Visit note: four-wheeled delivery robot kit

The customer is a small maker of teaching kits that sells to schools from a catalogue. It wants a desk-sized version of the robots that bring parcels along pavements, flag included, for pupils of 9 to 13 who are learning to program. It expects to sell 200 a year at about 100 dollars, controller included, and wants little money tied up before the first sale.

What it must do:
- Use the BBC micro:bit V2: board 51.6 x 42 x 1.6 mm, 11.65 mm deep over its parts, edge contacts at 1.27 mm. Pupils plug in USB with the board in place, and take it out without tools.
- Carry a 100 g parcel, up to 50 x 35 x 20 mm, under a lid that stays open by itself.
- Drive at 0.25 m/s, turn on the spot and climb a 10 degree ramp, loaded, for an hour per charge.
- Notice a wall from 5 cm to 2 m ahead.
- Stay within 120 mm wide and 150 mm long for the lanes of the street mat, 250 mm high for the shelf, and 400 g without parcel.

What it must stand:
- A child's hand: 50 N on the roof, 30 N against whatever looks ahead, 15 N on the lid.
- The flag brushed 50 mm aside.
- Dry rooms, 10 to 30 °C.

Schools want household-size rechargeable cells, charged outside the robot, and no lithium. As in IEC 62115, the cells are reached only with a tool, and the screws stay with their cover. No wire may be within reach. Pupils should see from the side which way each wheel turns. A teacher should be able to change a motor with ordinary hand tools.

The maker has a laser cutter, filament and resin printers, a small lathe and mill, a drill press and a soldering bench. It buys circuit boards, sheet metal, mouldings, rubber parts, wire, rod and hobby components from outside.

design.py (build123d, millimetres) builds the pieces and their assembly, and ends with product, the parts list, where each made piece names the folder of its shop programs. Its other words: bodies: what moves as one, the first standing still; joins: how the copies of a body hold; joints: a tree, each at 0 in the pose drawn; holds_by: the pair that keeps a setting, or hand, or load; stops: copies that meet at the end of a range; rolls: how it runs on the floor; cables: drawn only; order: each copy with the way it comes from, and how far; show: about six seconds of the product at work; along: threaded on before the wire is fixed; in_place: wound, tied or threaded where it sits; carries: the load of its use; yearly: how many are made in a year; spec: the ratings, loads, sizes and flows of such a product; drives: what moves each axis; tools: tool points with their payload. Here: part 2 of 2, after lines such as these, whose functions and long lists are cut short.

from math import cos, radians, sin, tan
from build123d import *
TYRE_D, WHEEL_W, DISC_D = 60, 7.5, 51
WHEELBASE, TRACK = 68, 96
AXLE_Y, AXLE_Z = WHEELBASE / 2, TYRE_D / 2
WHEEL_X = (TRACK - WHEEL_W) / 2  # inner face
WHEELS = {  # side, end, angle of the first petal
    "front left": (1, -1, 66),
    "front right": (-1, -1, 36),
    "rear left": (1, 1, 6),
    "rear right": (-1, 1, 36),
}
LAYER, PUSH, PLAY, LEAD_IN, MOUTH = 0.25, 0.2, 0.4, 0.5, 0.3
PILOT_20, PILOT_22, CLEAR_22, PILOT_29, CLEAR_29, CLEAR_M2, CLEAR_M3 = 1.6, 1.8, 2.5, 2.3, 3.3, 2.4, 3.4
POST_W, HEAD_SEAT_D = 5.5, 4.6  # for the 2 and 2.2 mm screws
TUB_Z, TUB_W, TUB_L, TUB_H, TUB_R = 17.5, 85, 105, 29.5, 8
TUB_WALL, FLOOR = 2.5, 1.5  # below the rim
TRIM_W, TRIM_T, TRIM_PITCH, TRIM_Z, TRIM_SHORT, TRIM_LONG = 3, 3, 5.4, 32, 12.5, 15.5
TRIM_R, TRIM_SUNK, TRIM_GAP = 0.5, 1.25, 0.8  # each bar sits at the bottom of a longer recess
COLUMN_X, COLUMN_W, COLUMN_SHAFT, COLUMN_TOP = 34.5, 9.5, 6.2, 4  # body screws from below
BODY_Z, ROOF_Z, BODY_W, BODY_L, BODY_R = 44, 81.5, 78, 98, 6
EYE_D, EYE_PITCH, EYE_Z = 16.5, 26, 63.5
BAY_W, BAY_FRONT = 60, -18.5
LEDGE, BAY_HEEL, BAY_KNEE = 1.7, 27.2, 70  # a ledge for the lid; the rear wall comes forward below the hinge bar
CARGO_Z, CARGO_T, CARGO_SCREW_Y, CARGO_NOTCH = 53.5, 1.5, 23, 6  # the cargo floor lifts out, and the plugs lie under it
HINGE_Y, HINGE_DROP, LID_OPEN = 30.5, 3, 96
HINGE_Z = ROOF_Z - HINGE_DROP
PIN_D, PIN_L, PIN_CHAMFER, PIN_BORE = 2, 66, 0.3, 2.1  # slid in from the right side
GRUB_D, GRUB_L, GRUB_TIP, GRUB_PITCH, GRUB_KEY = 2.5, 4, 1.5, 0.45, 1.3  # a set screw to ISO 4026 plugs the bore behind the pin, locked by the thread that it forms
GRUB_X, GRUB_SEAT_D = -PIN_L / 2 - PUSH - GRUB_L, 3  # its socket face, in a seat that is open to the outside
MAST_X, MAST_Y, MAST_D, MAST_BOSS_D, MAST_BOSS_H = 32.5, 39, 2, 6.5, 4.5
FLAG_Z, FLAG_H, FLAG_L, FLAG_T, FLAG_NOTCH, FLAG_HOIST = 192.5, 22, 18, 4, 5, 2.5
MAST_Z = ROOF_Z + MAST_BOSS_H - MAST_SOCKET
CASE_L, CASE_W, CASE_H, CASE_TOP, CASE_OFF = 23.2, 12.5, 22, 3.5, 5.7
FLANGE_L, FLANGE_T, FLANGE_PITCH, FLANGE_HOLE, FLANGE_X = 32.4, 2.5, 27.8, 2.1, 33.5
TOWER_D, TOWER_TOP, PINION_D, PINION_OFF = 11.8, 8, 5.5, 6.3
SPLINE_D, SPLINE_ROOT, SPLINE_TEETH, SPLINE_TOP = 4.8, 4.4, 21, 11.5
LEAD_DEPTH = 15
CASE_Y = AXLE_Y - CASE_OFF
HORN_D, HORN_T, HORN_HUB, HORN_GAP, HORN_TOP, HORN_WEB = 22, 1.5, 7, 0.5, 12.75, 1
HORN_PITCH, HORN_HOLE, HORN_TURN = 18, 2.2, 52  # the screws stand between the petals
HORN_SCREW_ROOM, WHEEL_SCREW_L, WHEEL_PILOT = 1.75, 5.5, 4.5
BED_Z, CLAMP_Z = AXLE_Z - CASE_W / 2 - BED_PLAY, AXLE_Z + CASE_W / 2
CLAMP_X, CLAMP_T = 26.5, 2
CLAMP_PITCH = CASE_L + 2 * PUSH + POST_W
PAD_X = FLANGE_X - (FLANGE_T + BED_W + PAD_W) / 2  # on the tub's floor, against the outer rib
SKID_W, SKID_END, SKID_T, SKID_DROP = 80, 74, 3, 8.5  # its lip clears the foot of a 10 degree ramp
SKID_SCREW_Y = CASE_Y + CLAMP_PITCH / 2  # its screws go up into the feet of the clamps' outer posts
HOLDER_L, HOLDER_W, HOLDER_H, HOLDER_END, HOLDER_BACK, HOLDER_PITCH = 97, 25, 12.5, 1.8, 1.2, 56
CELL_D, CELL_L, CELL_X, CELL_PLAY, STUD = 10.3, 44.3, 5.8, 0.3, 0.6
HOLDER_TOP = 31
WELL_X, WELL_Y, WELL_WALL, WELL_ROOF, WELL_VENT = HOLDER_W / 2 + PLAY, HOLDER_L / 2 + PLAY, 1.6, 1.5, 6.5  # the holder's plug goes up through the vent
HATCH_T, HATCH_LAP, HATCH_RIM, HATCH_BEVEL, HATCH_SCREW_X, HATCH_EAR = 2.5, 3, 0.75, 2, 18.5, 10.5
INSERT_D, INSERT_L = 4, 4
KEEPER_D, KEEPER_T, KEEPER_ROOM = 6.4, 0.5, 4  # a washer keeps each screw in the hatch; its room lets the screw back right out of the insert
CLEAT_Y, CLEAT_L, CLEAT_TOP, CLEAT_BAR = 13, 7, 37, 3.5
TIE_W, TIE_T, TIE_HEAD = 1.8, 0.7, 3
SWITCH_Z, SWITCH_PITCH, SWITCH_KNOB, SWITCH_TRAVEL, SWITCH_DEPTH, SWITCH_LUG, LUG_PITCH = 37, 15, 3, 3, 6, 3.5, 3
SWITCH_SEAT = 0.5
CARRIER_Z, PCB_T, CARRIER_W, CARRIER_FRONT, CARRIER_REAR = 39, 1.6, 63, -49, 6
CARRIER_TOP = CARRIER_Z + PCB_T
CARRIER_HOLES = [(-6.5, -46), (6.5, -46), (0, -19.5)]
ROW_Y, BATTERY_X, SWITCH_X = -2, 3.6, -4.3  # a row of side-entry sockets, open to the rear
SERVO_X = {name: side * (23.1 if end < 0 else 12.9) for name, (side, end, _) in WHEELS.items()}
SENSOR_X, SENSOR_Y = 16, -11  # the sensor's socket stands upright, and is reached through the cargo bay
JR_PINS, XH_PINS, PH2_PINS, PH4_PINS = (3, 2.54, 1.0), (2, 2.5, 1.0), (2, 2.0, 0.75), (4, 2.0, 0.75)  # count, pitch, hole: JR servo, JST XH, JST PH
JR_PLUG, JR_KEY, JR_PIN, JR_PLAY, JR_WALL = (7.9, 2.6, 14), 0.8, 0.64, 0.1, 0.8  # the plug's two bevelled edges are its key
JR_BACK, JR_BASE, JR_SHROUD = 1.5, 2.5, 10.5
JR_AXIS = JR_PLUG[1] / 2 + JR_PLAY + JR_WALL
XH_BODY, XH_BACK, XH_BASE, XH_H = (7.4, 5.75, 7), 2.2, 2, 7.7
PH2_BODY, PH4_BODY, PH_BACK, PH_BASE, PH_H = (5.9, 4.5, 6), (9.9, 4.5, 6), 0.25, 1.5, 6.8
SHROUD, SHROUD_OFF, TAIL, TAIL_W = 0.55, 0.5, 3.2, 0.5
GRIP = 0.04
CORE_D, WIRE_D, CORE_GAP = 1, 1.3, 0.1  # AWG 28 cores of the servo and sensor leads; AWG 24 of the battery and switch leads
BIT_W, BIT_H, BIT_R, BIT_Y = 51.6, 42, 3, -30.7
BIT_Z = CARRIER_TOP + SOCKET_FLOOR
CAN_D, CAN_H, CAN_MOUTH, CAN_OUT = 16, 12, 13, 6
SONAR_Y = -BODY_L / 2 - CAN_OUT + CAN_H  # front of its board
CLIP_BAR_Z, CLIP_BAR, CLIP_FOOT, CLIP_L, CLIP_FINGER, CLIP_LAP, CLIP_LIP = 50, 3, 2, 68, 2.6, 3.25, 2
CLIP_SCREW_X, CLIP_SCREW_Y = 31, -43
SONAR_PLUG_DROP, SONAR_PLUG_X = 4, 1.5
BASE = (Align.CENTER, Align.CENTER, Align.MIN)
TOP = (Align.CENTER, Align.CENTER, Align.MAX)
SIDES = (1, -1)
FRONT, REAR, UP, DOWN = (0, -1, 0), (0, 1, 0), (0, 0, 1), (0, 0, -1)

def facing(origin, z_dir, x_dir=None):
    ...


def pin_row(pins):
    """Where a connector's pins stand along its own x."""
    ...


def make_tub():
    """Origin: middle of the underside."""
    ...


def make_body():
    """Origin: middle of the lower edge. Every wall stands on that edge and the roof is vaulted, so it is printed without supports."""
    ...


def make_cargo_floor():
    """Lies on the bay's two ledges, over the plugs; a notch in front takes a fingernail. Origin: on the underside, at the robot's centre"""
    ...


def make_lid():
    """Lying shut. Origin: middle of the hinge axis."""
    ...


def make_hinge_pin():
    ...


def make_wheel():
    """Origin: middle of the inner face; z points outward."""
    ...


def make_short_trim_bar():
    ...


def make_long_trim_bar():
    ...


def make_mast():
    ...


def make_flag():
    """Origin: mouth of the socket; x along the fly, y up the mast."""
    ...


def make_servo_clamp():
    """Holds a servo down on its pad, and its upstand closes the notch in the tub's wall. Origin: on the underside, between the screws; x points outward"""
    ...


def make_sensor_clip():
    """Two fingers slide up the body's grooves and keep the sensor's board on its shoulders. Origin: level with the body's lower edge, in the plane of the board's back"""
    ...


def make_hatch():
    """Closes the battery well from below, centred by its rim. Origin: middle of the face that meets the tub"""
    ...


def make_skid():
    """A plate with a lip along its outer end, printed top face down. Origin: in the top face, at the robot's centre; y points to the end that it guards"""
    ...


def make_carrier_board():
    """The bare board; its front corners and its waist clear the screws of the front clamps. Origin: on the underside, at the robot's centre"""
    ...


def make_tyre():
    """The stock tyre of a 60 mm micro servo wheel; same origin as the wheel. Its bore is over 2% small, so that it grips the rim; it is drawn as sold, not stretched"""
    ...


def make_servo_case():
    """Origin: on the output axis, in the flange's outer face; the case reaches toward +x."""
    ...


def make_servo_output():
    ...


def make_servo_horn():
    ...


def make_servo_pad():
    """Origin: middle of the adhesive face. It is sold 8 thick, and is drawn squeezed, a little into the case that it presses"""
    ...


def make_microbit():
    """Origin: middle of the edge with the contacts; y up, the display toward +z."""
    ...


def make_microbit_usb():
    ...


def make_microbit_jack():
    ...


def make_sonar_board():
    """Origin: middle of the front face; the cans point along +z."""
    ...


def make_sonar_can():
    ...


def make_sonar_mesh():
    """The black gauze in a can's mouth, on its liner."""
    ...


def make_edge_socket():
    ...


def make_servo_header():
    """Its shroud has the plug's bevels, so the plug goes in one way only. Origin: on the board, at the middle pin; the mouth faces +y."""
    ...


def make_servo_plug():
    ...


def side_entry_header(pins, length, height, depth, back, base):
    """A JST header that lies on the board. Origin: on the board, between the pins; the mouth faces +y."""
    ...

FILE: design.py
def shrouded_plug(length, width, height):
    with BuildPart() as plug:
        Box(length - 2 * SHROUD + GRIP, width - 2 * SHROUD + GRIP, height, align=BASE)
        with Locations((0, 0, height)):
            Box(length, width - 2 * SHROUD + GRIP, 0.8, align=TOP)
    return plug.part


def make_battery_header():
    return side_entry_header(XH_PINS, *XH_BODY, XH_BACK, XH_BASE)


def make_battery_plug():
    return shrouded_plug(*XH_BODY[:2], XH_H)


def make_switch_header():
    return side_entry_header(PH2_PINS, *PH2_BODY, PH_BACK, PH_BASE)


def make_switch_plug():
    return shrouded_plug(*PH2_BODY[:2], PH_H)


def make_sensor_header():
    """A JST top-entry header: a shroud round the plug, and tails through the board."""
    length, width, height = PH4_BODY
    with BuildPart() as header:
        with Locations((0, SHROUD_OFF, 0)):
            Box(length, width, height, align=BASE)
            with Locations((0, 0, PH_BASE)):
                Box(length - 2 * SHROUD, width - 2 * SHROUD, height, align=BASE, mode=Mode.SUBTRACT)
        with Locations(*pin_row(PH4_PINS)):
            Box(TAIL_W, TAIL_W, TAIL, align=TOP)
    return header.part


def make_sensor_plug():
    return shrouded_plug(*PH4_BODY[:2], PH_H)


CELL_TIP, CELL_DROP = HOLDER_L / 2 - HOLDER_END - STUD, HOLDER_BACK + (CELL_D + CELL_PLAY) / 2


def make_battery_holder():
    """Two troughs of two cells end to end, in series, all open to one side. Origin: middle of its back; the troughs open toward -z."""
    room = HOLDER_L - 2 * HOLDER_END
    with BuildPart() as holder:
        Box(HOLDER_W, HOLDER_L, HOLDER_H, align=TOP)
        fillet(holder.edges().filter_by(Axis.Z), 1)
        with BuildSketch(Plane.XZ):
            with Locations(*[(way * CELL_X, -CELL_DROP - CELL_D / 2) for way in SIDES]):
                SlotCenterToCenter(CELL_D, CELL_D + CELL_PLAY, rotation=90)
        extrude(amount=room / 2, both=True, mode=Mode.SUBTRACT)
        for way in SIDES:
            with Locations(Plane((way * CELL_X, -way * room / 2, -CELL_DROP), z_dir=(0, way, 0))):
                Cone(3.5, 2, room - STUD - 2 * CELL_L, align=BASE)
                with Locations((0, 0, room)):
                    Cylinder(2, STUD, align=TOP)
        with Locations(*[facing((0, k * HOLDER_PITCH / 2, -HOLDER_H), DOWN) for k in SIDES]):
            CounterBoreHole(CLEAR_22 / 2, HEAD_SEAT_D / 2, HOLDER_H - HOLDER_BACK)
    return holder.part


def make_cell():
    with BuildPart() as cell:
        Cylinder(CELL_D / 2, CELL_L - 1.2, align=BASE)
        chamfer(cell.edges().filter_by(GeomType.CIRCLE), 0.4)
        Cylinder(1.85, CELL_L, align=BASE)
    return cell.part


def make_switch_case():
    """Origin: middle of the face that meets the wall; the knob points along +z."""
    with BuildPart() as case:
        Box(19.5, 6, 0.6, align=TOP)
        Box(11.5, 6, SWITCH_DEPTH, align=TOP)
        with GridLocations(SWITCH_PITCH, 0, 2, 1):
            Cylinder(1.7, 2, align=TOP)
            Hole(1)
        Box(SWITCH_KNOB + SWITCH_TRAVEL, SWITCH_KNOB + 0.1, 3, align=TOP, mode=Mode.SUBTRACT)
        with Locations((0, 0, -SWITCH_DEPTH)), GridLocations(LUG_PITCH, 0, 3, 1):
            Box(0.5, 1.8, SWITCH_LUG, align=TOP)
    return case.part


def make_switch_knob():
    with BuildPart() as knob:
        with Locations((0, 0, -2.95)):
            Box(SWITCH_KNOB, SWITCH_KNOB, 8, align=BASE)
        chamfer(knob.edges().group_by(Axis.Z)[-1], 0.3)
    return knob.part


def pan_screw(d, length, head_d, head_h, point):
    """Origin: under the head; the shank points to -z."""
    with BuildPart() as screw:
        with BuildSketch(Plane.XZ):
            tip = d * 0.1 if point > d / 2 else d / 2 - point
            Polygon((0, -length), (tip, -length), (d / 2, point - length), (d / 2, 0), (head_d / 2, 0), (head_d / 2, head_h / 2), (head_d / 3, head_h), (0, head_h), align=None)
        revolve(axis=Axis.Z)
        with Locations((0, 0, head_h)), PolarLocations(0, 2, angular_range=180):
            Box(head_d / 2, d / 4, head_h / 2, align=TOP, mode=Mode.SUBTRACT)
    return screw.part


def make_set_screw():
    """Origin: middle of the face with the hexagon socket; the tip points to -z."""
    with BuildPart() as screw:
        Cylinder(GRUB_D / 2, GRUB_L, align=TOP)
        chamfer(screw.edges().group_by(Axis.Z)[0], (GRUB_D - GRUB_TIP) / 2)
        with BuildSketch():
            RegularPolygon(GRUB_KEY / 2, 6, major_radius=False)
        extrude(amount=-2, mode=Mode.SUBTRACT)
    return screw.part


def make_cable_tie():
    """Drawn tight round a cleat's bar and three runs of servo lead, with its tail cut off. Origin: middle of the bar's outer face; x outward, the leads run along z."""
    bundle = WELL_WALL + 3 * (CORE_D + CORE_GAP) + CORE_GAP
    with BuildPart() as tie:
        with BuildSketch():
            with Locations((-bundle / 2, 0)):
                RectangleRounded(bundle + 2 * TIE_T, CLEAT_BAR + 2 * TIE_T, TIE_T)
                Rectangle(bundle, CLEAT_BAR, mode=Mode.SUBTRACT)
            with Locations((TIE_HEAD / 2, 0)):
                Rectangle(TIE_HEAD, TIE_HEAD)
        extrude(amount=TIE_W / 2, both=True)
    return tie.part


def make_retaining_washer():
    """Its bore is smaller than the M3 thread and grips it; drawn as stretched"""
    with BuildPart() as washer:
        Cylinder(KEEPER_D / 2, KEEPER_T, align=TOP)
        Hole((3 - GRIP) / 2)
    return washer.part


def make_insert():
    with BuildPart() as insert:
        Cylinder(INSERT_D / 2, INSERT_L, align=TOP)
        Hole(1.5)
    return insert.part


# ======== Places


def on_axle(x, side, end, angle=0):
    """On a wheel's axis, z outward."""
    return facing((side * x, end * AXLE_Y, AXLE_Z), (side, 0, 0), (0, side, 0)) * Rot(0, 0, angle)


def in_row(x, back, height):
    """A plug in the row of sockets on the carrier, z to the rear."""
    return facing((x, ROW_Y + back, CARRIER_TOP + height), REAR, (-1, 0, 0))


CORNERS = list(WHEELS.values())
SERVO_AT = [facing((side * FLANGE_X, end * AXLE_Y, AXLE_Z), (side, 0, 0), (0, -end, 0)) for side, end, _ in CORNERS]
OUTPUT_AT = [on_axle(FLANGE_X, side, end, angle + HORN_TURN) for side, end, angle in CORNERS]
WHEEL_AT = [on_axle(WHEEL_X, *corner) for corner in CORNERS]
WHEEL_SCREW_AT = [place * Pos(k * HORN_PITCH / 2, 0, HORN_TOP - HORN_T) * Rot(180, 0, 0) for place in OUTPUT_AT for k in SIDES]
CLAMP_AT = [facing((side * CLAMP_X, end * CASE_Y, CLAMP_Z), UP, (side, 0, 0)) for side, end, _ in CORNERS]
TRIM_AT = facing((0, TRIM_SUNK - TUB_L / 2, TRIM_Z), FRONT, (1, 0, 0))
BIT_AT = facing((0, BIT_Y, BIT_Z), FRONT, (1, 0, 0))
SONAR_AT = facing((0, SONAR_Y, EYE_Z), FRONT, (1, 0, 0))
SONAR_PLUG_AT = facing((SONAR_PLUG_X - 3 + PH_BASE, SONAR_Y + PCB_T + 2.4, EYE_Z - SONAR_PLUG_DROP), (1, 0, 0), UP)
SWITCH_AT = facing((0, TUB_L / 2 - TUB_WALL, SWITCH_Z), REAR, (1, 0, 0))
CELL_AT = [facing((way * CELL_X, way * (CELL_TIP - k * CELL_L), HOLDER_TOP - CELL_DROP), (0, way, 0)) for way in SIDES for k in (1, 2)]
SERVO_PLUG_AT = {name: in_row(x, JR_BACK + JR_BASE, JR_AXIS) for name, x in SERVO_X.items()}
BATTERY_PLUG_AT = in_row(BATTERY_X, XH_BACK + XH_BASE, XH_BODY[1] / 2)
SWITCH_PLUG_AT = in_row(SWITCH_X, PH_BACK + PH_BASE, PH2_BODY[1] / 2)
SENSOR_PLUG_AT = Location((SENSOR_X, SENSOR_Y + SHROUD_OFF, CARRIER_TOP + PH_BASE))

if __name__ == "__main__":
    wheel, tyre, short_bar, clamp, skid = make_wheel(), make_tyre(), make_short_trim_bar(), make_servo_clamp(), make_skid()
    case, output, horn, pad = make_servo_case(), make_servo_output(), make_servo_horn(), make_servo_pad()
    can, mesh, cell, insert = make_sonar_can(), make_sonar_mesh(), make_cell(), make_insert()
    servo_header, servo_plug, sensor_plug = make_servo_header(), make_servo_plug(), make_sensor_plug()
    short_screw, long_screw, body_screw = pan_screw(2.2, 6.5, 4.2, 1.8, 1.8), pan_screw(2.2, 9.5, 4.2, 1.8, 1.8), pan_screw(2.9, 13, 5.5, 2.4, 2.3)
    horn_screw, switch_screw, m3_screw = pan_screw(2, 5, 4, 1.6, 0.25), pan_screw(2, 4, 4, 1.6, 0.25), pan_screw(3, 10, 5.6, 2.4, 0.35)
    wheel_screw, keeper, tie = pan_screw(2, WHEEL_SCREW_L, 3.5, 0.8, 0.3), make_retaining_washer(), make_cable_tie()
    assembly = Compound(children=[
        Location((0, 0, TUB_Z)) * make_tub(),  # Tub-1
        Location((0, 0, BODY_Z)) * make_body(),  # Body-1
        Location((0, 0, CARGO_Z)) * make_cargo_floor(),  # Cargo floor-1
        Location((0, CARGO_SCREW_Y, CARGO_Z + CARGO_T)) * short_screw,  # Floor screw-1
        Location((0, HINGE_Y, HINGE_Z), (-LID_OPEN, 0, 0)) * make_lid(),  # Lid-1
        facing((-PIN_L / 2, HINGE_Y, HINGE_Z), (1, 0, 0)) * make_hinge_pin(),  # Hinge pin-1
        facing((GRUB_X, HINGE_Y, HINGE_Z), (-1, 0, 0)) * make_set_screw(),  # Set screw-1
        Location((MAST_X, MAST_Y, MAST_Z)) * make_mast(),  # Mast-1
        facing((MAST_X, MAST_Y, FLAG_Z), (1, 0, 0), REAR) * make_flag(),  # Flag-1
        TRIM_AT * make_long_trim_bar(),  # Long trim bar-1
        *[TRIM_AT * Pos(k * TRIM_PITCH, 0) * short_bar for k in SIDES],  # Short trim bar
        *[place * wheel for place in WHEEL_AT],  # Wheel
        *[place * tyre for place in WHEEL_AT],  # Tyre
        *[place * case for place in SERVO_AT],  # Servo case
        *[place * output for place in OUTPUT_AT],  # Servo output
        *[place * horn for place in OUTPUT_AT],  # Servo horn
        *[place * Pos(0, 0, SPLINE_TOP + HORN_WEB) * horn_screw for place in OUTPUT_AT],  # Horn screw
        *[place * wheel_screw for place in WHEEL_SCREW_AT],  # Wheel screw
        *[Location((side * PAD_X, end * CASE_Y, TUB_Z + FLOOR)) * pad for side, end, _ in CORNERS],  # Servo pad
        *[place * clamp for place in CLAMP_AT],  # Servo clamp
        *[place * Pos(0, k * CLAMP_PITCH / 2, CLAMP_T) * long_screw for place in CLAMP_AT for k in SIDES],  # Clamp screw
        *[facing((k * COLUMN_X, 0, BODY_Z - COLUMN_TOP), DOWN) * body_screw for k in SIDES],  # Body screw
        *[facing((0, 0, TUB_Z), UP, (k, 0, 0)) * skid for k in SIDES],  # Skid
        *[facing((side * CLAMP_X, end * SKID_SCREW_Y, TUB_Z - SKID_T), DOWN) * long_screw for side, end, _ in CORNERS],  # Skid screw
        Location((0, 0, TUB_Z)) * make_hatch(),  # Battery hatch-1
        *[facing((k * HATCH_SCREW_X, 0, TUB_Z + KEEPER_ROOM), DOWN) * insert for k in SIDES],  # Insert
        *[facing((k * HATCH_SCREW_X, 0, TUB_Z - HATCH_T), DOWN) * m3_screw for k in SIDES],  # Hatch screw
        *[Location((k * HATCH_SCREW_X, 0, TUB_Z + KEEPER_ROOM)) * keeper for k in SIDES],  # Retaining washer
        Location((0, 0, HOLDER_TOP)) * make_battery_holder(),  # Battery holder-1
        *[facing((0, k * HOLDER_PITCH / 2, HOLDER_TOP - HOLDER_BACK), DOWN) * short_screw for k in SIDES],  # Holder screw
        *[place * cell for place in CELL_AT],  # Cell
        SWITCH_AT * make_switch_case(),  # Switch case-1
        SWITCH_AT * Pos(-SWITCH_TRAVEL / 2, 0) * make_switch_knob(),  # Switch knob-1
        *[SWITCH_AT * Pos(k * SWITCH_PITCH / 2, 0, TUB_WALL - SWITCH_SEAT) * switch_screw for k in SIDES],  # Switch screw
        Location((0, 0, CARRIER_Z)) * make_carrier_board(),  # Carrier board-1
        *[Location((x, y, CARRIER_TOP)) * short_screw for x, y in CARRIER_HOLES],  # Carrier screw
        Location((0, BIT_Y, CARRIER_TOP)) * make_edge_socket(),  # Edge socket-1
        *[Location((x, ROW_Y, CARRIER_TOP)) * servo_header for x in SERVO_X.values()],  # Servo header
        *[place * servo_plug for place in SERVO_PLUG_AT.values()],  # Servo plug
        *[facing((k * (WELL_X + WELL_WALL), CLEAT_Y, CLEAT_TOP - CLEAT_BAR / 2), FRONT, (k, 0, 0)) * tie for k in SIDES],  # Cable tie
        Location((BATTERY_X, ROW_Y, CARRIER_TOP)) * make_battery_header(),  # Battery header-1
        BATTERY_PLUG_AT * make_battery_plug(),  # Battery plug-1
        Location((SWITCH_X, ROW_Y, CARRIER_TOP)) * make_switch_header(),  # Switch header-1
        SWITCH_PLUG_AT * make_switch_plug(),  # Switch plug-1
        Location((SENSOR_X, SENSOR_Y, CARRIER_TOP)) * make_sensor_header(),  # Sensor header-1
        *[place * sensor_plug for place in (SENSOR_PLUG_AT, SONAR_PLUG_AT)],  # Sensor plug
        BIT_AT * make_microbit(),  # Microbit-1
        BIT_AT * make_microbit_usb(),  # Microbit USB socket-1
        BIT_AT * make_microbit_jack(),  # Microbit battery socket-1
        SONAR_AT * make_sonar_board(),  # Sonar board-1
        *[SONAR_AT * Pos(k * EYE_PITCH / 2, 0) * can for k in SIDES],  # Sonar can
        *[SONAR_AT * Pos(k * EYE_PITCH / 2, 0) * mesh for k in SIDES],  # Sonar mesh
        Location((0, SONAR_Y + PCB_T, BODY_Z)) * make_sensor_clip(),  # Sensor clip-1
        *[facing((k * CLIP_SCREW_X, CLIP_SCREW_Y, BODY_Z - CLIP_FOOT), DOWN) * long_screw for k in SIDES],  # Clip screw
    ])


# ======== Wiring

LEAD_X, LEAD_Y = FLANGE_X - LEAD_DEPTH, AXLE_Y + CASE_L / 2 - CASE_OFF + 0.5
TURN_Y, CLIMB_Z, LANE_Z = LEAD_Y + 4.6, 37.2, CLEAT_TOP - CLEAT_BAR / 2
LANES = [WELL_X - CORE_GAP - CORE_D / 2 - k * (CORE_D + CORE_GAP) for k in range(3)]  # three runs stand on edge, side by side from the fence inward
BIGHT_X, BIGHT_Y, BIGHT_Z, FOLD_X, FOLD_Y = 27, 5.5, 26, 5, -34  # where the servo leads' spare length is stowed
LUG_Y = TUB_L / 2 - TUB_WALL - SWITCH_DEPTH - SWITCH_LUG
LEFT = (1, 0, 0)


def wire(d, colour, *corners):
    """One core along straight runs, with each corner rounded to three diameters."""
    points = [Vector(corner) for corner in corners]
    ways = [(b - a).normalized() for a, b in zip(points, points[1:])]
    through = [(points[0], ways[0])]
    for point, before, after in zip(points[1:], ways, ways[1:]):
        back = 3 * d * tan(radians(before.get_angle(after) / 2))
        through += [(point - before * back, before), (point + after * back, after)]
    through.append((points[-1], ways[-1]))
    return {"d": d, "finish": f"{colour} plastic", "through": [["chassis", [round(v, 2) for v in at], [round(v, 3) for v in way]] for at, way in through]}


def ribbon(d, colours, *corners):
    """The cores of a flat lead. Each corner is a point and the step there from one core to the next, in core pitches."""
    middle = (len(colours) - 1) / 2
    return [wire(d, colour, *[Vector(at) + Vector(step) * (k - middle) * (d + CORE_GAP) for at, step in corners]) for k, colour in enumerate(colours)]


def into_plug(d, pins, place, length, run):
    """The last two corners of a lead, where its cores fan out and run straight into a plug on the carrier."""
    fanned = (pins[1] / (d + CORE_GAP), 0, 0)
    return [(tuple((place * Pos(0, 0, length + back)).position), fanned) for back in (run, 0)]


def servo_lead(name):
    """Signal, plus and ground, at the 180 mm that the servo is sold with. A front lead's spare length hangs in the pocket between the servos; a rear lead's is folded under the carrier."""
    side, end, _ = WHEELS[name]
    outer, middle, inner = LANES
    way = [((LEAD_X, end * LEAD_Y, AXLE_Z), UP), ((LEAD_X, end * TURN_Y, AXLE_Z), (0, -end, 1)), ((LEAD_X, end * TURN_Y, CLIMB_Z), (0, -end, 0)), ((middle, end * TURN_Y, CLIMB_Z), (1, -end, 0))]
    if end < 0:
        down = [((outer, -BIGHT_Y, LANE_Z), UP), ((BIGHT_X, -BIGHT_Y, LANE_Z), (1, 0, 1)), ((BIGHT_X, -BIGHT_Y, BIGHT_Z), LEFT)]
        back = [((x, -y, z), step) for (x, y, z), step in down[::-1]]
        way += [((outer, -30, LANE_Z), UP), *down, *back, ((outer, 27, LANE_Z), UP), ((outer, 39, 40.5), UP), ((abs(SERVO_X[name]), 39, 40.5), UP)]
    else:
        way += [((middle, 32, LANE_Z), UP), ((middle, FOLD_Y, LANE_Z), UP), ((FOLD_X, FOLD_Y, LANE_Z), UP), ((FOLD_X, -12, LANE_Z), UP), ((inner, 4, LANE_Z), UP),
                ((inner, 16, LANE_Z), UP), ((inner - 1.5, 23, LANE_Z), LEFT)]
    corners = [((side * x, y, z), (dx, side * dy, side * dz)) for (x, y, z), (dx, dy, dz) in way]
    return ribbon(CORE_D, ["orange", "red", "brown"], *corners, *into_plug(CORE_D, JR_PINS, SERVO_PLUG_AT[name], JR_PLUG[2], 7))


def sensor_lead():
    """Ground, echo, trigger and plus. It stays inside the body: round the micro:bit's left guide, and through the window into the bay, where it is plugged in last."""
    (x, y, z), fan = (SONAR_PLUG_AT * Pos(0, 0, PH_H)).position, PH4_PINS[1] / (CORE_D + CORE_GAP)
    lane_y, way_x, turn_y, low = -35, 34, -22.5, CARGO_Z - 1.5
    return ribbon(CORE_D, ["black", "yellow", "blue", "red"], ((x, y, z), (0, 0, -fan)), ((x + 4, y, z), DOWN), ((x + 11, lane_y, z), DOWN), ((way_x, lane_y, z), DOWN), ((way_x, turn_y, z), DOWN),
                  ((SENSOR_X, turn_y, low), (1, 1, 0)), *into_plug(CORE_D, PH4_PINS, SENSOR_PLUG_AT, PH_H, low - CARRIER_TOP - PH_BASE - PH_H))


def battery_lead():
    """Minus and plus, from the holder's back up through the well's vent; they never move."""
    x, y, z = 7.8, WELL_Y - WELL_VENT / 2, 40
    return ribbon(WIRE_D, ["black", "red"], ((x, y, HOLDER_TOP), LEFT), ((x, y, z), LEFT), ((BATTERY_X + 1, 24, z), LEFT), *into_plug(WIRE_D, XH_PINS, BATTERY_PLUG_AT, XH_H, 4))


def switch_lead():
    """Soldered to the middle lug and to the one that it meets when on."""
    x, fan = LUG_PITCH / 2, LUG_PITCH / (WIRE_D + CORE_GAP)
    return ribbon(WIRE_D, ["black", "white"], ((x, LUG_Y, SWITCH_Z), (fan, 0, 0)), ((x, LUG_Y - 2.5, SWITCH_Z), (fan, 0, 0)), ((-x, 30, 40), LEFT),
                  *into_plug(WIRE_D, PH2_PINS, SWITCH_PLUG_AT, PH_H, 5))


def copies(name, count):
    return [f"{name}-{k + 1}" for k in range(count)]


def printed(folder, finish):
    return {"folder": folder, "material": "PLA", "finish": finish}


def put(names, way, travel=20):
    return {"put": names, "from": list(way), "travel": travel}


def drive_steps(n, side):
    """Tyre, wheel, horn and servo are made up on the bench, with the horn's screws turned clear of the case; the unit then drops into its cradle."""
    outward, inward = (side, 0, 0), (-side, 0, 0)
    return [
        {"group": f"wheel {n}", "steps": [{"put": [f"Wheel-{n}"]}, put([f"Tyre-{n}"], inward)]},
        {"group": f"drive {n}", "steps": [
            {"put": [f"Servo case-{n}", f"Servo output-{n}"]},
            put([f"Servo horn-{n}"], outward),
            put([f"Horn screw-{n}"], outward),
            put([f"@wheel {n}"], outward),
            {"put": [f"Wheel screw-{2 * n - 1}"], "path": [[-side * (WHEEL_SCREW_L + PUSH), 0, 0], [0, 0, 20]]},
            {"put": [f"Wheel screw-{2 * n}"], "path": [[-side * (WHEEL_SCREW_L + PUSH), 0, 0], [0, 0, -20]]},
        ]},
        put([f"@drive {n}"], UP, 60),
        put([f"Servo clamp-{n}"], UP),
        put([f"Clamp screw-{2 * n - 1}", f"Clamp screw-{2 * n}"], UP, 25),
    ]


PURPLE, WHITE, PEARL = "#7468d2 plastic", "#f3f2ee plastic", "#d9d7e8 plastic"
SERVO = "FS90R continuous rotation micro servo with gearbox and driver, 4.8 to 6 V, 0.55 A stall, 0.13 N m, 110 rpm"
MICROBIT, SONAR = "BBC micro:bit V2 controller board, 3.3 V 0.3 W", "HC-SR04 pattern ultrasonic distance sensor module with JST PH socket, 3.3 V 5 mA"
SWITCH = "SS-12F15 panel slide switch with detent, 0.5 A 50 V DC"
NUMBERED = list(enumerate(WHEELS.items(), 1))
SONAR_PARTS = ["Sonar board-1", *copies("Sonar can", 2), *copies("Sonar mesh", 2)]
CARRIER_PARTS = ["Edge socket-1", *copies("Servo header", 4), "Battery header-1", "Switch header-1", "Sensor header-1"]

product = {
    "name": "Micro:bit version",
    "yearly": 200,
    "pieces": {
        "Tub": printed("tub", PURPLE),
        "Body": printed("body", WHITE),
        "Cargo floor": printed("cargo_floor", WHITE),
        "Lid": printed("lid", WHITE),
        "Wheel": printed("wheel", PURPLE),
        "Flag": printed("flag", PURPLE),
        "Long trim bar": printed("long_trim_bar", PEARL),
        "Short trim bar": printed("short_trim_bar", PEARL),
        "Servo clamp": printed("servo_clamp", PURPLE),
        "Sensor clip": printed("sensor_clip", WHITE),
        "Battery hatch": printed("hatch", PURPLE),
        "Skid": printed("skid", PURPLE),
        "Mast": {"folder": "mast", "material": "PC", "finish": WHITE},
        "Hinge pin": {"folder": "hinge_pin", "material": "stainless spring steel 301", "finish": "stainless steel"},
        "Carrier board": {"folder": "carrier_board", "material": "FR4", "finish": "green plastic"},
        "Tyre": {"bought": "ribbed rubber tyre, 60 x 8", "material": "rubber NR", "finish": "black rubber", "grams": 7.7},
        "Servo case": {"bought": SERVO, "material": "ABS", "finish": "#2447a8 plastic", "grams": 8.5},
        "Servo output": {"bought": SERVO, "material": "acetal (POM)", "finish": "white plastic", "grams": 0.5,
                         "threads": [{"male": False, "d": 2, "pitch": 0.4, "from": [0, 0, SPLINE_TOP], "to": [0, 0, SPLINE_TOP - 5]}]},
        "Servo horn": {"bought": "round horn for micro servo, 22 across, 21-tooth spline", "material": "PA6", "finish": "white plastic", "grams": 0.7},
        "Servo pad": {"bought": "self-adhesive closed-cell foam pad, 10 x 20, 8 thick as sold", "material": "foam", "finish": "black foam", "grams": 0.2},
        "Microbit": {"bought": MICROBIT, "material": "FR4", "finish": "#2b313a plastic", "grams": 8},
        "Microbit USB socket": {"bought": MICROBIT, "material": "stainless steel 304", "finish": "stainless steel", "grams": 0.3},
        "Microbit battery socket": {"bought": MICROBIT, "material": "PA6", "finish": "#e6d8b8 plastic", "grams": 0.3},
        "Sonar board": {"bought": SONAR, "material": "FR4", "finish": "#1f5a9c plastic", "grams": 4},
        "Sonar can": {"bought": SONAR, "material": "aluminium 1050-H14", "finish": "aluminium", "grams": 2},
        "Sonar mesh": {"bought": SONAR, "material": "PA6", "finish": "black plastic", "grams": 0.25},
        "Edge socket": {"bought": "micro:bit edge connector socket, upright, 2 x 40 at 1.27 mm", "material": "PA6-GF30", "finish": "black plastic", "grams": 5},
        "Servo header": {"bought": "JR pattern pin header with keyed shroud, side entry, 3 pins, 3 A", "material": "PA6", "finish": "black plastic", "grams": 0.4},
        "Servo plug": {"bought": "JR servo plug, 3 pins, 3 A", "material": "PA6", "finish": "black plastic", "grams": 0.3},
        "Battery header": {"bought": "JST S2B-XH-A header, 2 pins, 3 A", "material": "PA6", "finish": "white plastic", "grams": 0.3},
        "Battery plug": {"bought": "JST XHP-2 plug, 3 A", "material": "PA6", "finish": "white plastic", "grams": 0.2},
        "Switch header": {"bought": "JST S2B-PH-K header, 2 pins, 2 A", "material": "PA6", "finish": "white plastic", "grams": 0.2},
        "Switch plug": {"bought": "JST PHR-2 plug, 2 A", "material": "PA6", "finish": "white plastic", "grams": 0.1},
        "Sensor header": {"bought": "JST B4B-PH-K header, 4 pins, 2 A", "material": "PA6", "finish": "white plastic", "grams": 0.3},
        "Sensor plug": {"bought": "JST PHR-4 plug, 2 A", "material": "PA6", "finish": "white plastic", "grams": 0.2},
        "Battery holder": {"bought": "battery holder 4 x AAA, two rows end to end, with contact springs and leads", "material": "PP", "finish": "black plastic", "grams": 8},
        "Cell": {"bought": "AAA NiMH rechargeable cell, 1.2 V 800 mAh", "material": "steel DC01", "finish": "#3f9b4f paint", "grams": 12},
        "Switch case": {"bought": SWITCH, "material": "steel DC01", "finish": "zinc steel", "grams": 1.5,
                        "threads": [{"male": False, "d": 2, "pitch": 0.4, "from": [k * SWITCH_PITCH / 2, 0, 0], "to": [k * SWITCH_PITCH / 2, 0, -2]} for k in SIDES]},
        "Switch knob": {"bought": SWITCH, "material": "PA6", "finish": "black plastic", "grams": 0.1},
        "Cable tie": {"bought": "miniature cable tie, 1.8 x 71", "material": "PA6", "finish": "white plastic", "grams": 0.05},
        "Retaining washer": {"bought": "nylon retaining washer for M3 screws, push-on", "material": "PA6", "finish": "white plastic", "grams": 0.02},
        "Set screw": {"bought": "hexagon socket set screw, flat point, M2.5 x 4", "material": "stainless steel 304", "finish": "stainless steel", "grams": 0.1,
                      "threads": [{"male": True, "d": GRUB_D, "pitch": -GRUB_PITCH, "from": [0, 0, 0], "to": [0, 0, -GRUB_L]}]},

        "Wheel screw": {"bought": "low pan head thread-forming screw for plastics, head 3.5 x 0.8, blunt end, 2 x 5.5", "material": "bolt steel 23MnB4", "finish": "zinc steel", "grams": 0.2,
                        "threads": [{"male": True, "d": 2, "pitch": -0.8, "from": [0, 0, 0], "to": [0, 0, -WHEEL_SCREW_L]}]},
        "Horn screw": {"bought": "ISO7045 M2x5"},  # the wheel closes over its head, so that it can't back out
        "Switch screw": {"bought": "ISO7045 M2x4"},  # set with locking varnish
        "Hatch screw": {"bought": "ISO7045 M3x10"},
        **{name: {"bought": "TAPPING 2.2x6.5"} for name in ("Carrier screw", "Holder screw", "Floor screw")},
        **{name: {"bought": "TAPPING 2.2x9.5"} for name in ("Clamp screw", "Clip screw", "Skid screw")},
        "Body screw": {"bought": "TAPPING 2.9x13"},
        "Insert": {"bought": "INSERT M3x4"},
    },
    "bodies": {
        "chassis": ["Tub-1"],
        **{f"{name} wheel": [*[f"{piece}-{n}" for piece in ("Wheel", "Tyre", "Servo output", "Servo horn", "Horn screw")], f"Wheel screw-{2 * n - 1}", f"Wheel screw-{2 * n}"] for n, (name, _) in NUMBERED},
        "lid": ["Lid-1"],
        "switch knob": ["Switch knob-1"],
    },
    "joins": [
        *[[bar, "Tub-1", "glue"] for bar in ["Long trim bar-1", *copies("Short trim bar", 2)]],
        *[[insert, "Tub-1", "press"] for insert in copies("Insert", 2)],  # knurled, and melted in with a hot tip
        *[[f"Retaining washer-{n}", f"Hatch screw-{n}", "press"] for n in (1, 2)],
        *[[tie, "Tub-1", "tie"] for tie in copies("Cable tie", 2)],
        *[[pad, "Tub-1", "glue"] for pad in copies("Servo pad", 4)],
        ["Mast-1", "Body-1", "glue"],
        ["Flag-1", "Mast-1", "glue"],
        *[[f"Tyre-{n}", f"Wheel-{n}", "press"] for n, _ in NUMBERED],  # stretched over the rim, with its rib in the groove
        *[[part, "Carrier board-1", "solder"] for part in CARRIER_PARTS],
        # The plugs and the micro:bit are held by sprung contacts, and pull out by hand
        *[[f"Servo plug-{n}", f"Servo header-{n}", "press"] for n, _ in NUMBERED],
        ["Battery plug-1", "Battery header-1", "press"],
        ["Switch plug-1", "Switch header-1", "press"],
        ["Sensor plug-1", "Sensor header-1", "press"],
        ["Sensor plug-2", "Sonar board-1", "press"],
        ["Microbit-1", "Edge socket-1", "press"],
        ["Microbit USB socket-1", "Microbit-1", "solder"],
        ["Microbit battery socket-1", "Microbit-1", "solder"],
    ],
    "joints": [
        *[{"name": f"{name} wheel", "type": "hinge", "on": "chassis", "moves": f"{name} wheel", "at": [side * (FLANGE_X + TOWER_TOP), end * AXLE_Y, AXLE_Z], "axis": [1, 0, 0]}
          for name, (side, end, _) in WHEELS.items()],
        # The lid is open at 0 and shut at LID_OPEN; a hand swings it, and its weight keeps it on either stop.
        {"name": "lid", "type": "hinge", "on": "chassis", "moves": "lid", "at": [0, HINGE_Y, HINGE_Z], "axis": [1, 0, 0], "range": [0, LID_OPEN], "holds_by": "hand"},
        {"name": "power", "type": "slide", "on": "chassis", "moves": "switch knob", "at": [0, TUB_L / 2, SWITCH_Z], "axis": [1, 0, 0], "range": [0, SWITCH_TRAVEL],
         "holds_by": ["Switch case-1", "Switch knob-1"]},
    ],
    "stops": [{"joint": "lid", "at": at, "between": ["Lid-1", "Body-1"]} for at in (0, LID_OPEN)],
    "drives": [{"joint": f"{name} wheel", "by": [f"Servo case-{n}", f"Servo output-{n}"], "rated": 0.04, "peak": 0.13, "speed": 660, "brake": False} for n, (name, _) in NUMBERED],
    "rolls": {"along": list(FRONT), "wheels": [[f"{name} wheel", f"Tyre-{n}"] for n, (name, _) in NUMBERED]},
    "tools": [{"on": "Cargo floor-1", "at": [0, (BAY_FRONT + BAY_HEEL) / 2, CARGO_Z + CARGO_T], "payload_kg": 0.1}],
    "carries": [{"on": ["Cargo floor-1"], "newtons": 1}],
    # Supply: four AAA NiMH cells, 4.8 V, 800 mAh, charged outside; battery lead to J6, then the 2 A resettable fuse F1, the reverse guard Q1 and the main switch Q2.
    # Stop: the slide switch, on its lead to J8, carries only Q2's gate current, 0.2 mA at most; open, it lets Q2 cut the cells from every load. On USB, only the micro:bit and the sensor run.
    # Servo rail: 4.8 V behind Q2; 0.6 A running, 2.2 A with all four servos stalled.
    # Logic rail: 3.3 V, 250 mA from U1, through D1 to the edge socket J1 of the micro:bit and to the sensor.
    # Servos: each has its own driver and a three-wire lead, with 1 k in the signal; front left J2 (P2), front right J3 (P0), rear left J4 (P8), rear right J5 (P1).
    # Sensor: a four-wire lead to J7; logic rail, trigger from P14, echo to P13.
    "cables": [*[core for name in WHEELS for core in servo_lead(name)], *sensor_lead(), *battery_lead(), *switch_lead()],
    "order": [
        {"put": ["Tub-1"]},
        put(copies("Insert", 2), DOWN),
        put(["Long trim bar-1", *copies("Short trim bar", 2)], FRONT),
        put(["Battery holder-1"], DOWN),
        put(copies("Holder screw", 2), DOWN, 25),
        put(copies("Skid", 2), DOWN),
        put(copies("Skid screw", 4), DOWN, 25),
        {"put": ["Switch case-1", "Switch knob-1"], "path": [[0, -7, 0], [0, 0, 30]]},
        put(copies("Switch screw", 2), REAR),
        put(copies("Servo pad", 4), UP, 30),
        *[step for n, (_, (side, _, _)) in NUMBERED for step in drive_steps(n, side)],
        {"put": copies("Cable tie", 2), "in_place": "tied"},
        {"group": "carrier", "steps": [{"put": ["Carrier board-1"]}, put(CARRIER_PARTS, UP)]},
        put(["@carrier"], UP, 30),
        put(copies("Carrier screw", 3), UP, 30),
        put([*copies("Servo plug", 4), "Battery plug-1", "Switch plug-1"], REAR, 10),
        {"group": "sonar", "steps": [{"put": SONAR_PARTS}, put(["Sensor plug-2"], (1, 0, 0))]},
        # The sensor's lead is laid up through the slit and round the left guide; its far end is passed through the window, and lies in the bay while the body comes down.
        {"group": "top", "steps": [
            {"put": ["Body-1"]},
            {"put": ["@sonar"], "path": [[0, CAN_H + PLAY, 0], [0, 0, -40]]},
            put(["Sensor clip-1"], DOWN, 35),
            put(copies("Clip screw", 2), DOWN),
            put(["Lid-1"], UP),
            put(["Hinge pin-1"], (-1, 0, 0), PIN_L + 10),
            put(["Set screw-1"], (-1, 0, 0)),
        ]},
        put(["@top"], UP, 40),
        put(copies("Body screw", 2), DOWN, 45),
        put(["Sensor plug-1"], UP, 45),
        put(["Cargo floor-1"], UP, 80),
        put(["Floor screw-1"], UP, 35),
        put(["Cell-1", "Cell-3"], DOWN),
        put(["Cell-2", "Cell-4"], DOWN),
        {"group": "hatch", "steps": [{"put": ["Battery hatch-1"]}, put(copies("Hatch screw", 2), DOWN), put(copies("Retaining washer", 2), UP)]},
        put(["@hatch"], DOWN),
        put(["Microbit-1", "Microbit USB socket-1", "Microbit battery socket-1"], UP, 45),
        put(["Mast-1"], UP),
        put(["Flag-1"], UP),
    ],
    "show": [
        {"move": {"power": SWITCH_TRAVEL}, "seconds": 0.4},
        {"move": {"lid": LID_OPEN}, "seconds": 1.2},
        {"move": {"roll": 250}, "seconds": 2},
        {"move": {"lid": 0}, "seconds": 1.2},
        {"move": {"roll": 0}, "seconds": 1.6},
    ],
    "spec": {"size": [TRACK + WHEEL_W, 2 * SKID_END, FLAG_Z + FLAG_H], "grams": 300, "volts": 4.8, "watts": 3.3, "run_hours": 1,
             "loads": [{"joint": "lid", "newtons": 15},  # a child's hand: on the lid, against an eye, and leaning on the roof
                       {"on": "Sonar can-1", "newtons": 30, "way": list(REAR)}, {"on": "Body-1", "newtons": 50, "way": list(DOWN)}]},
}
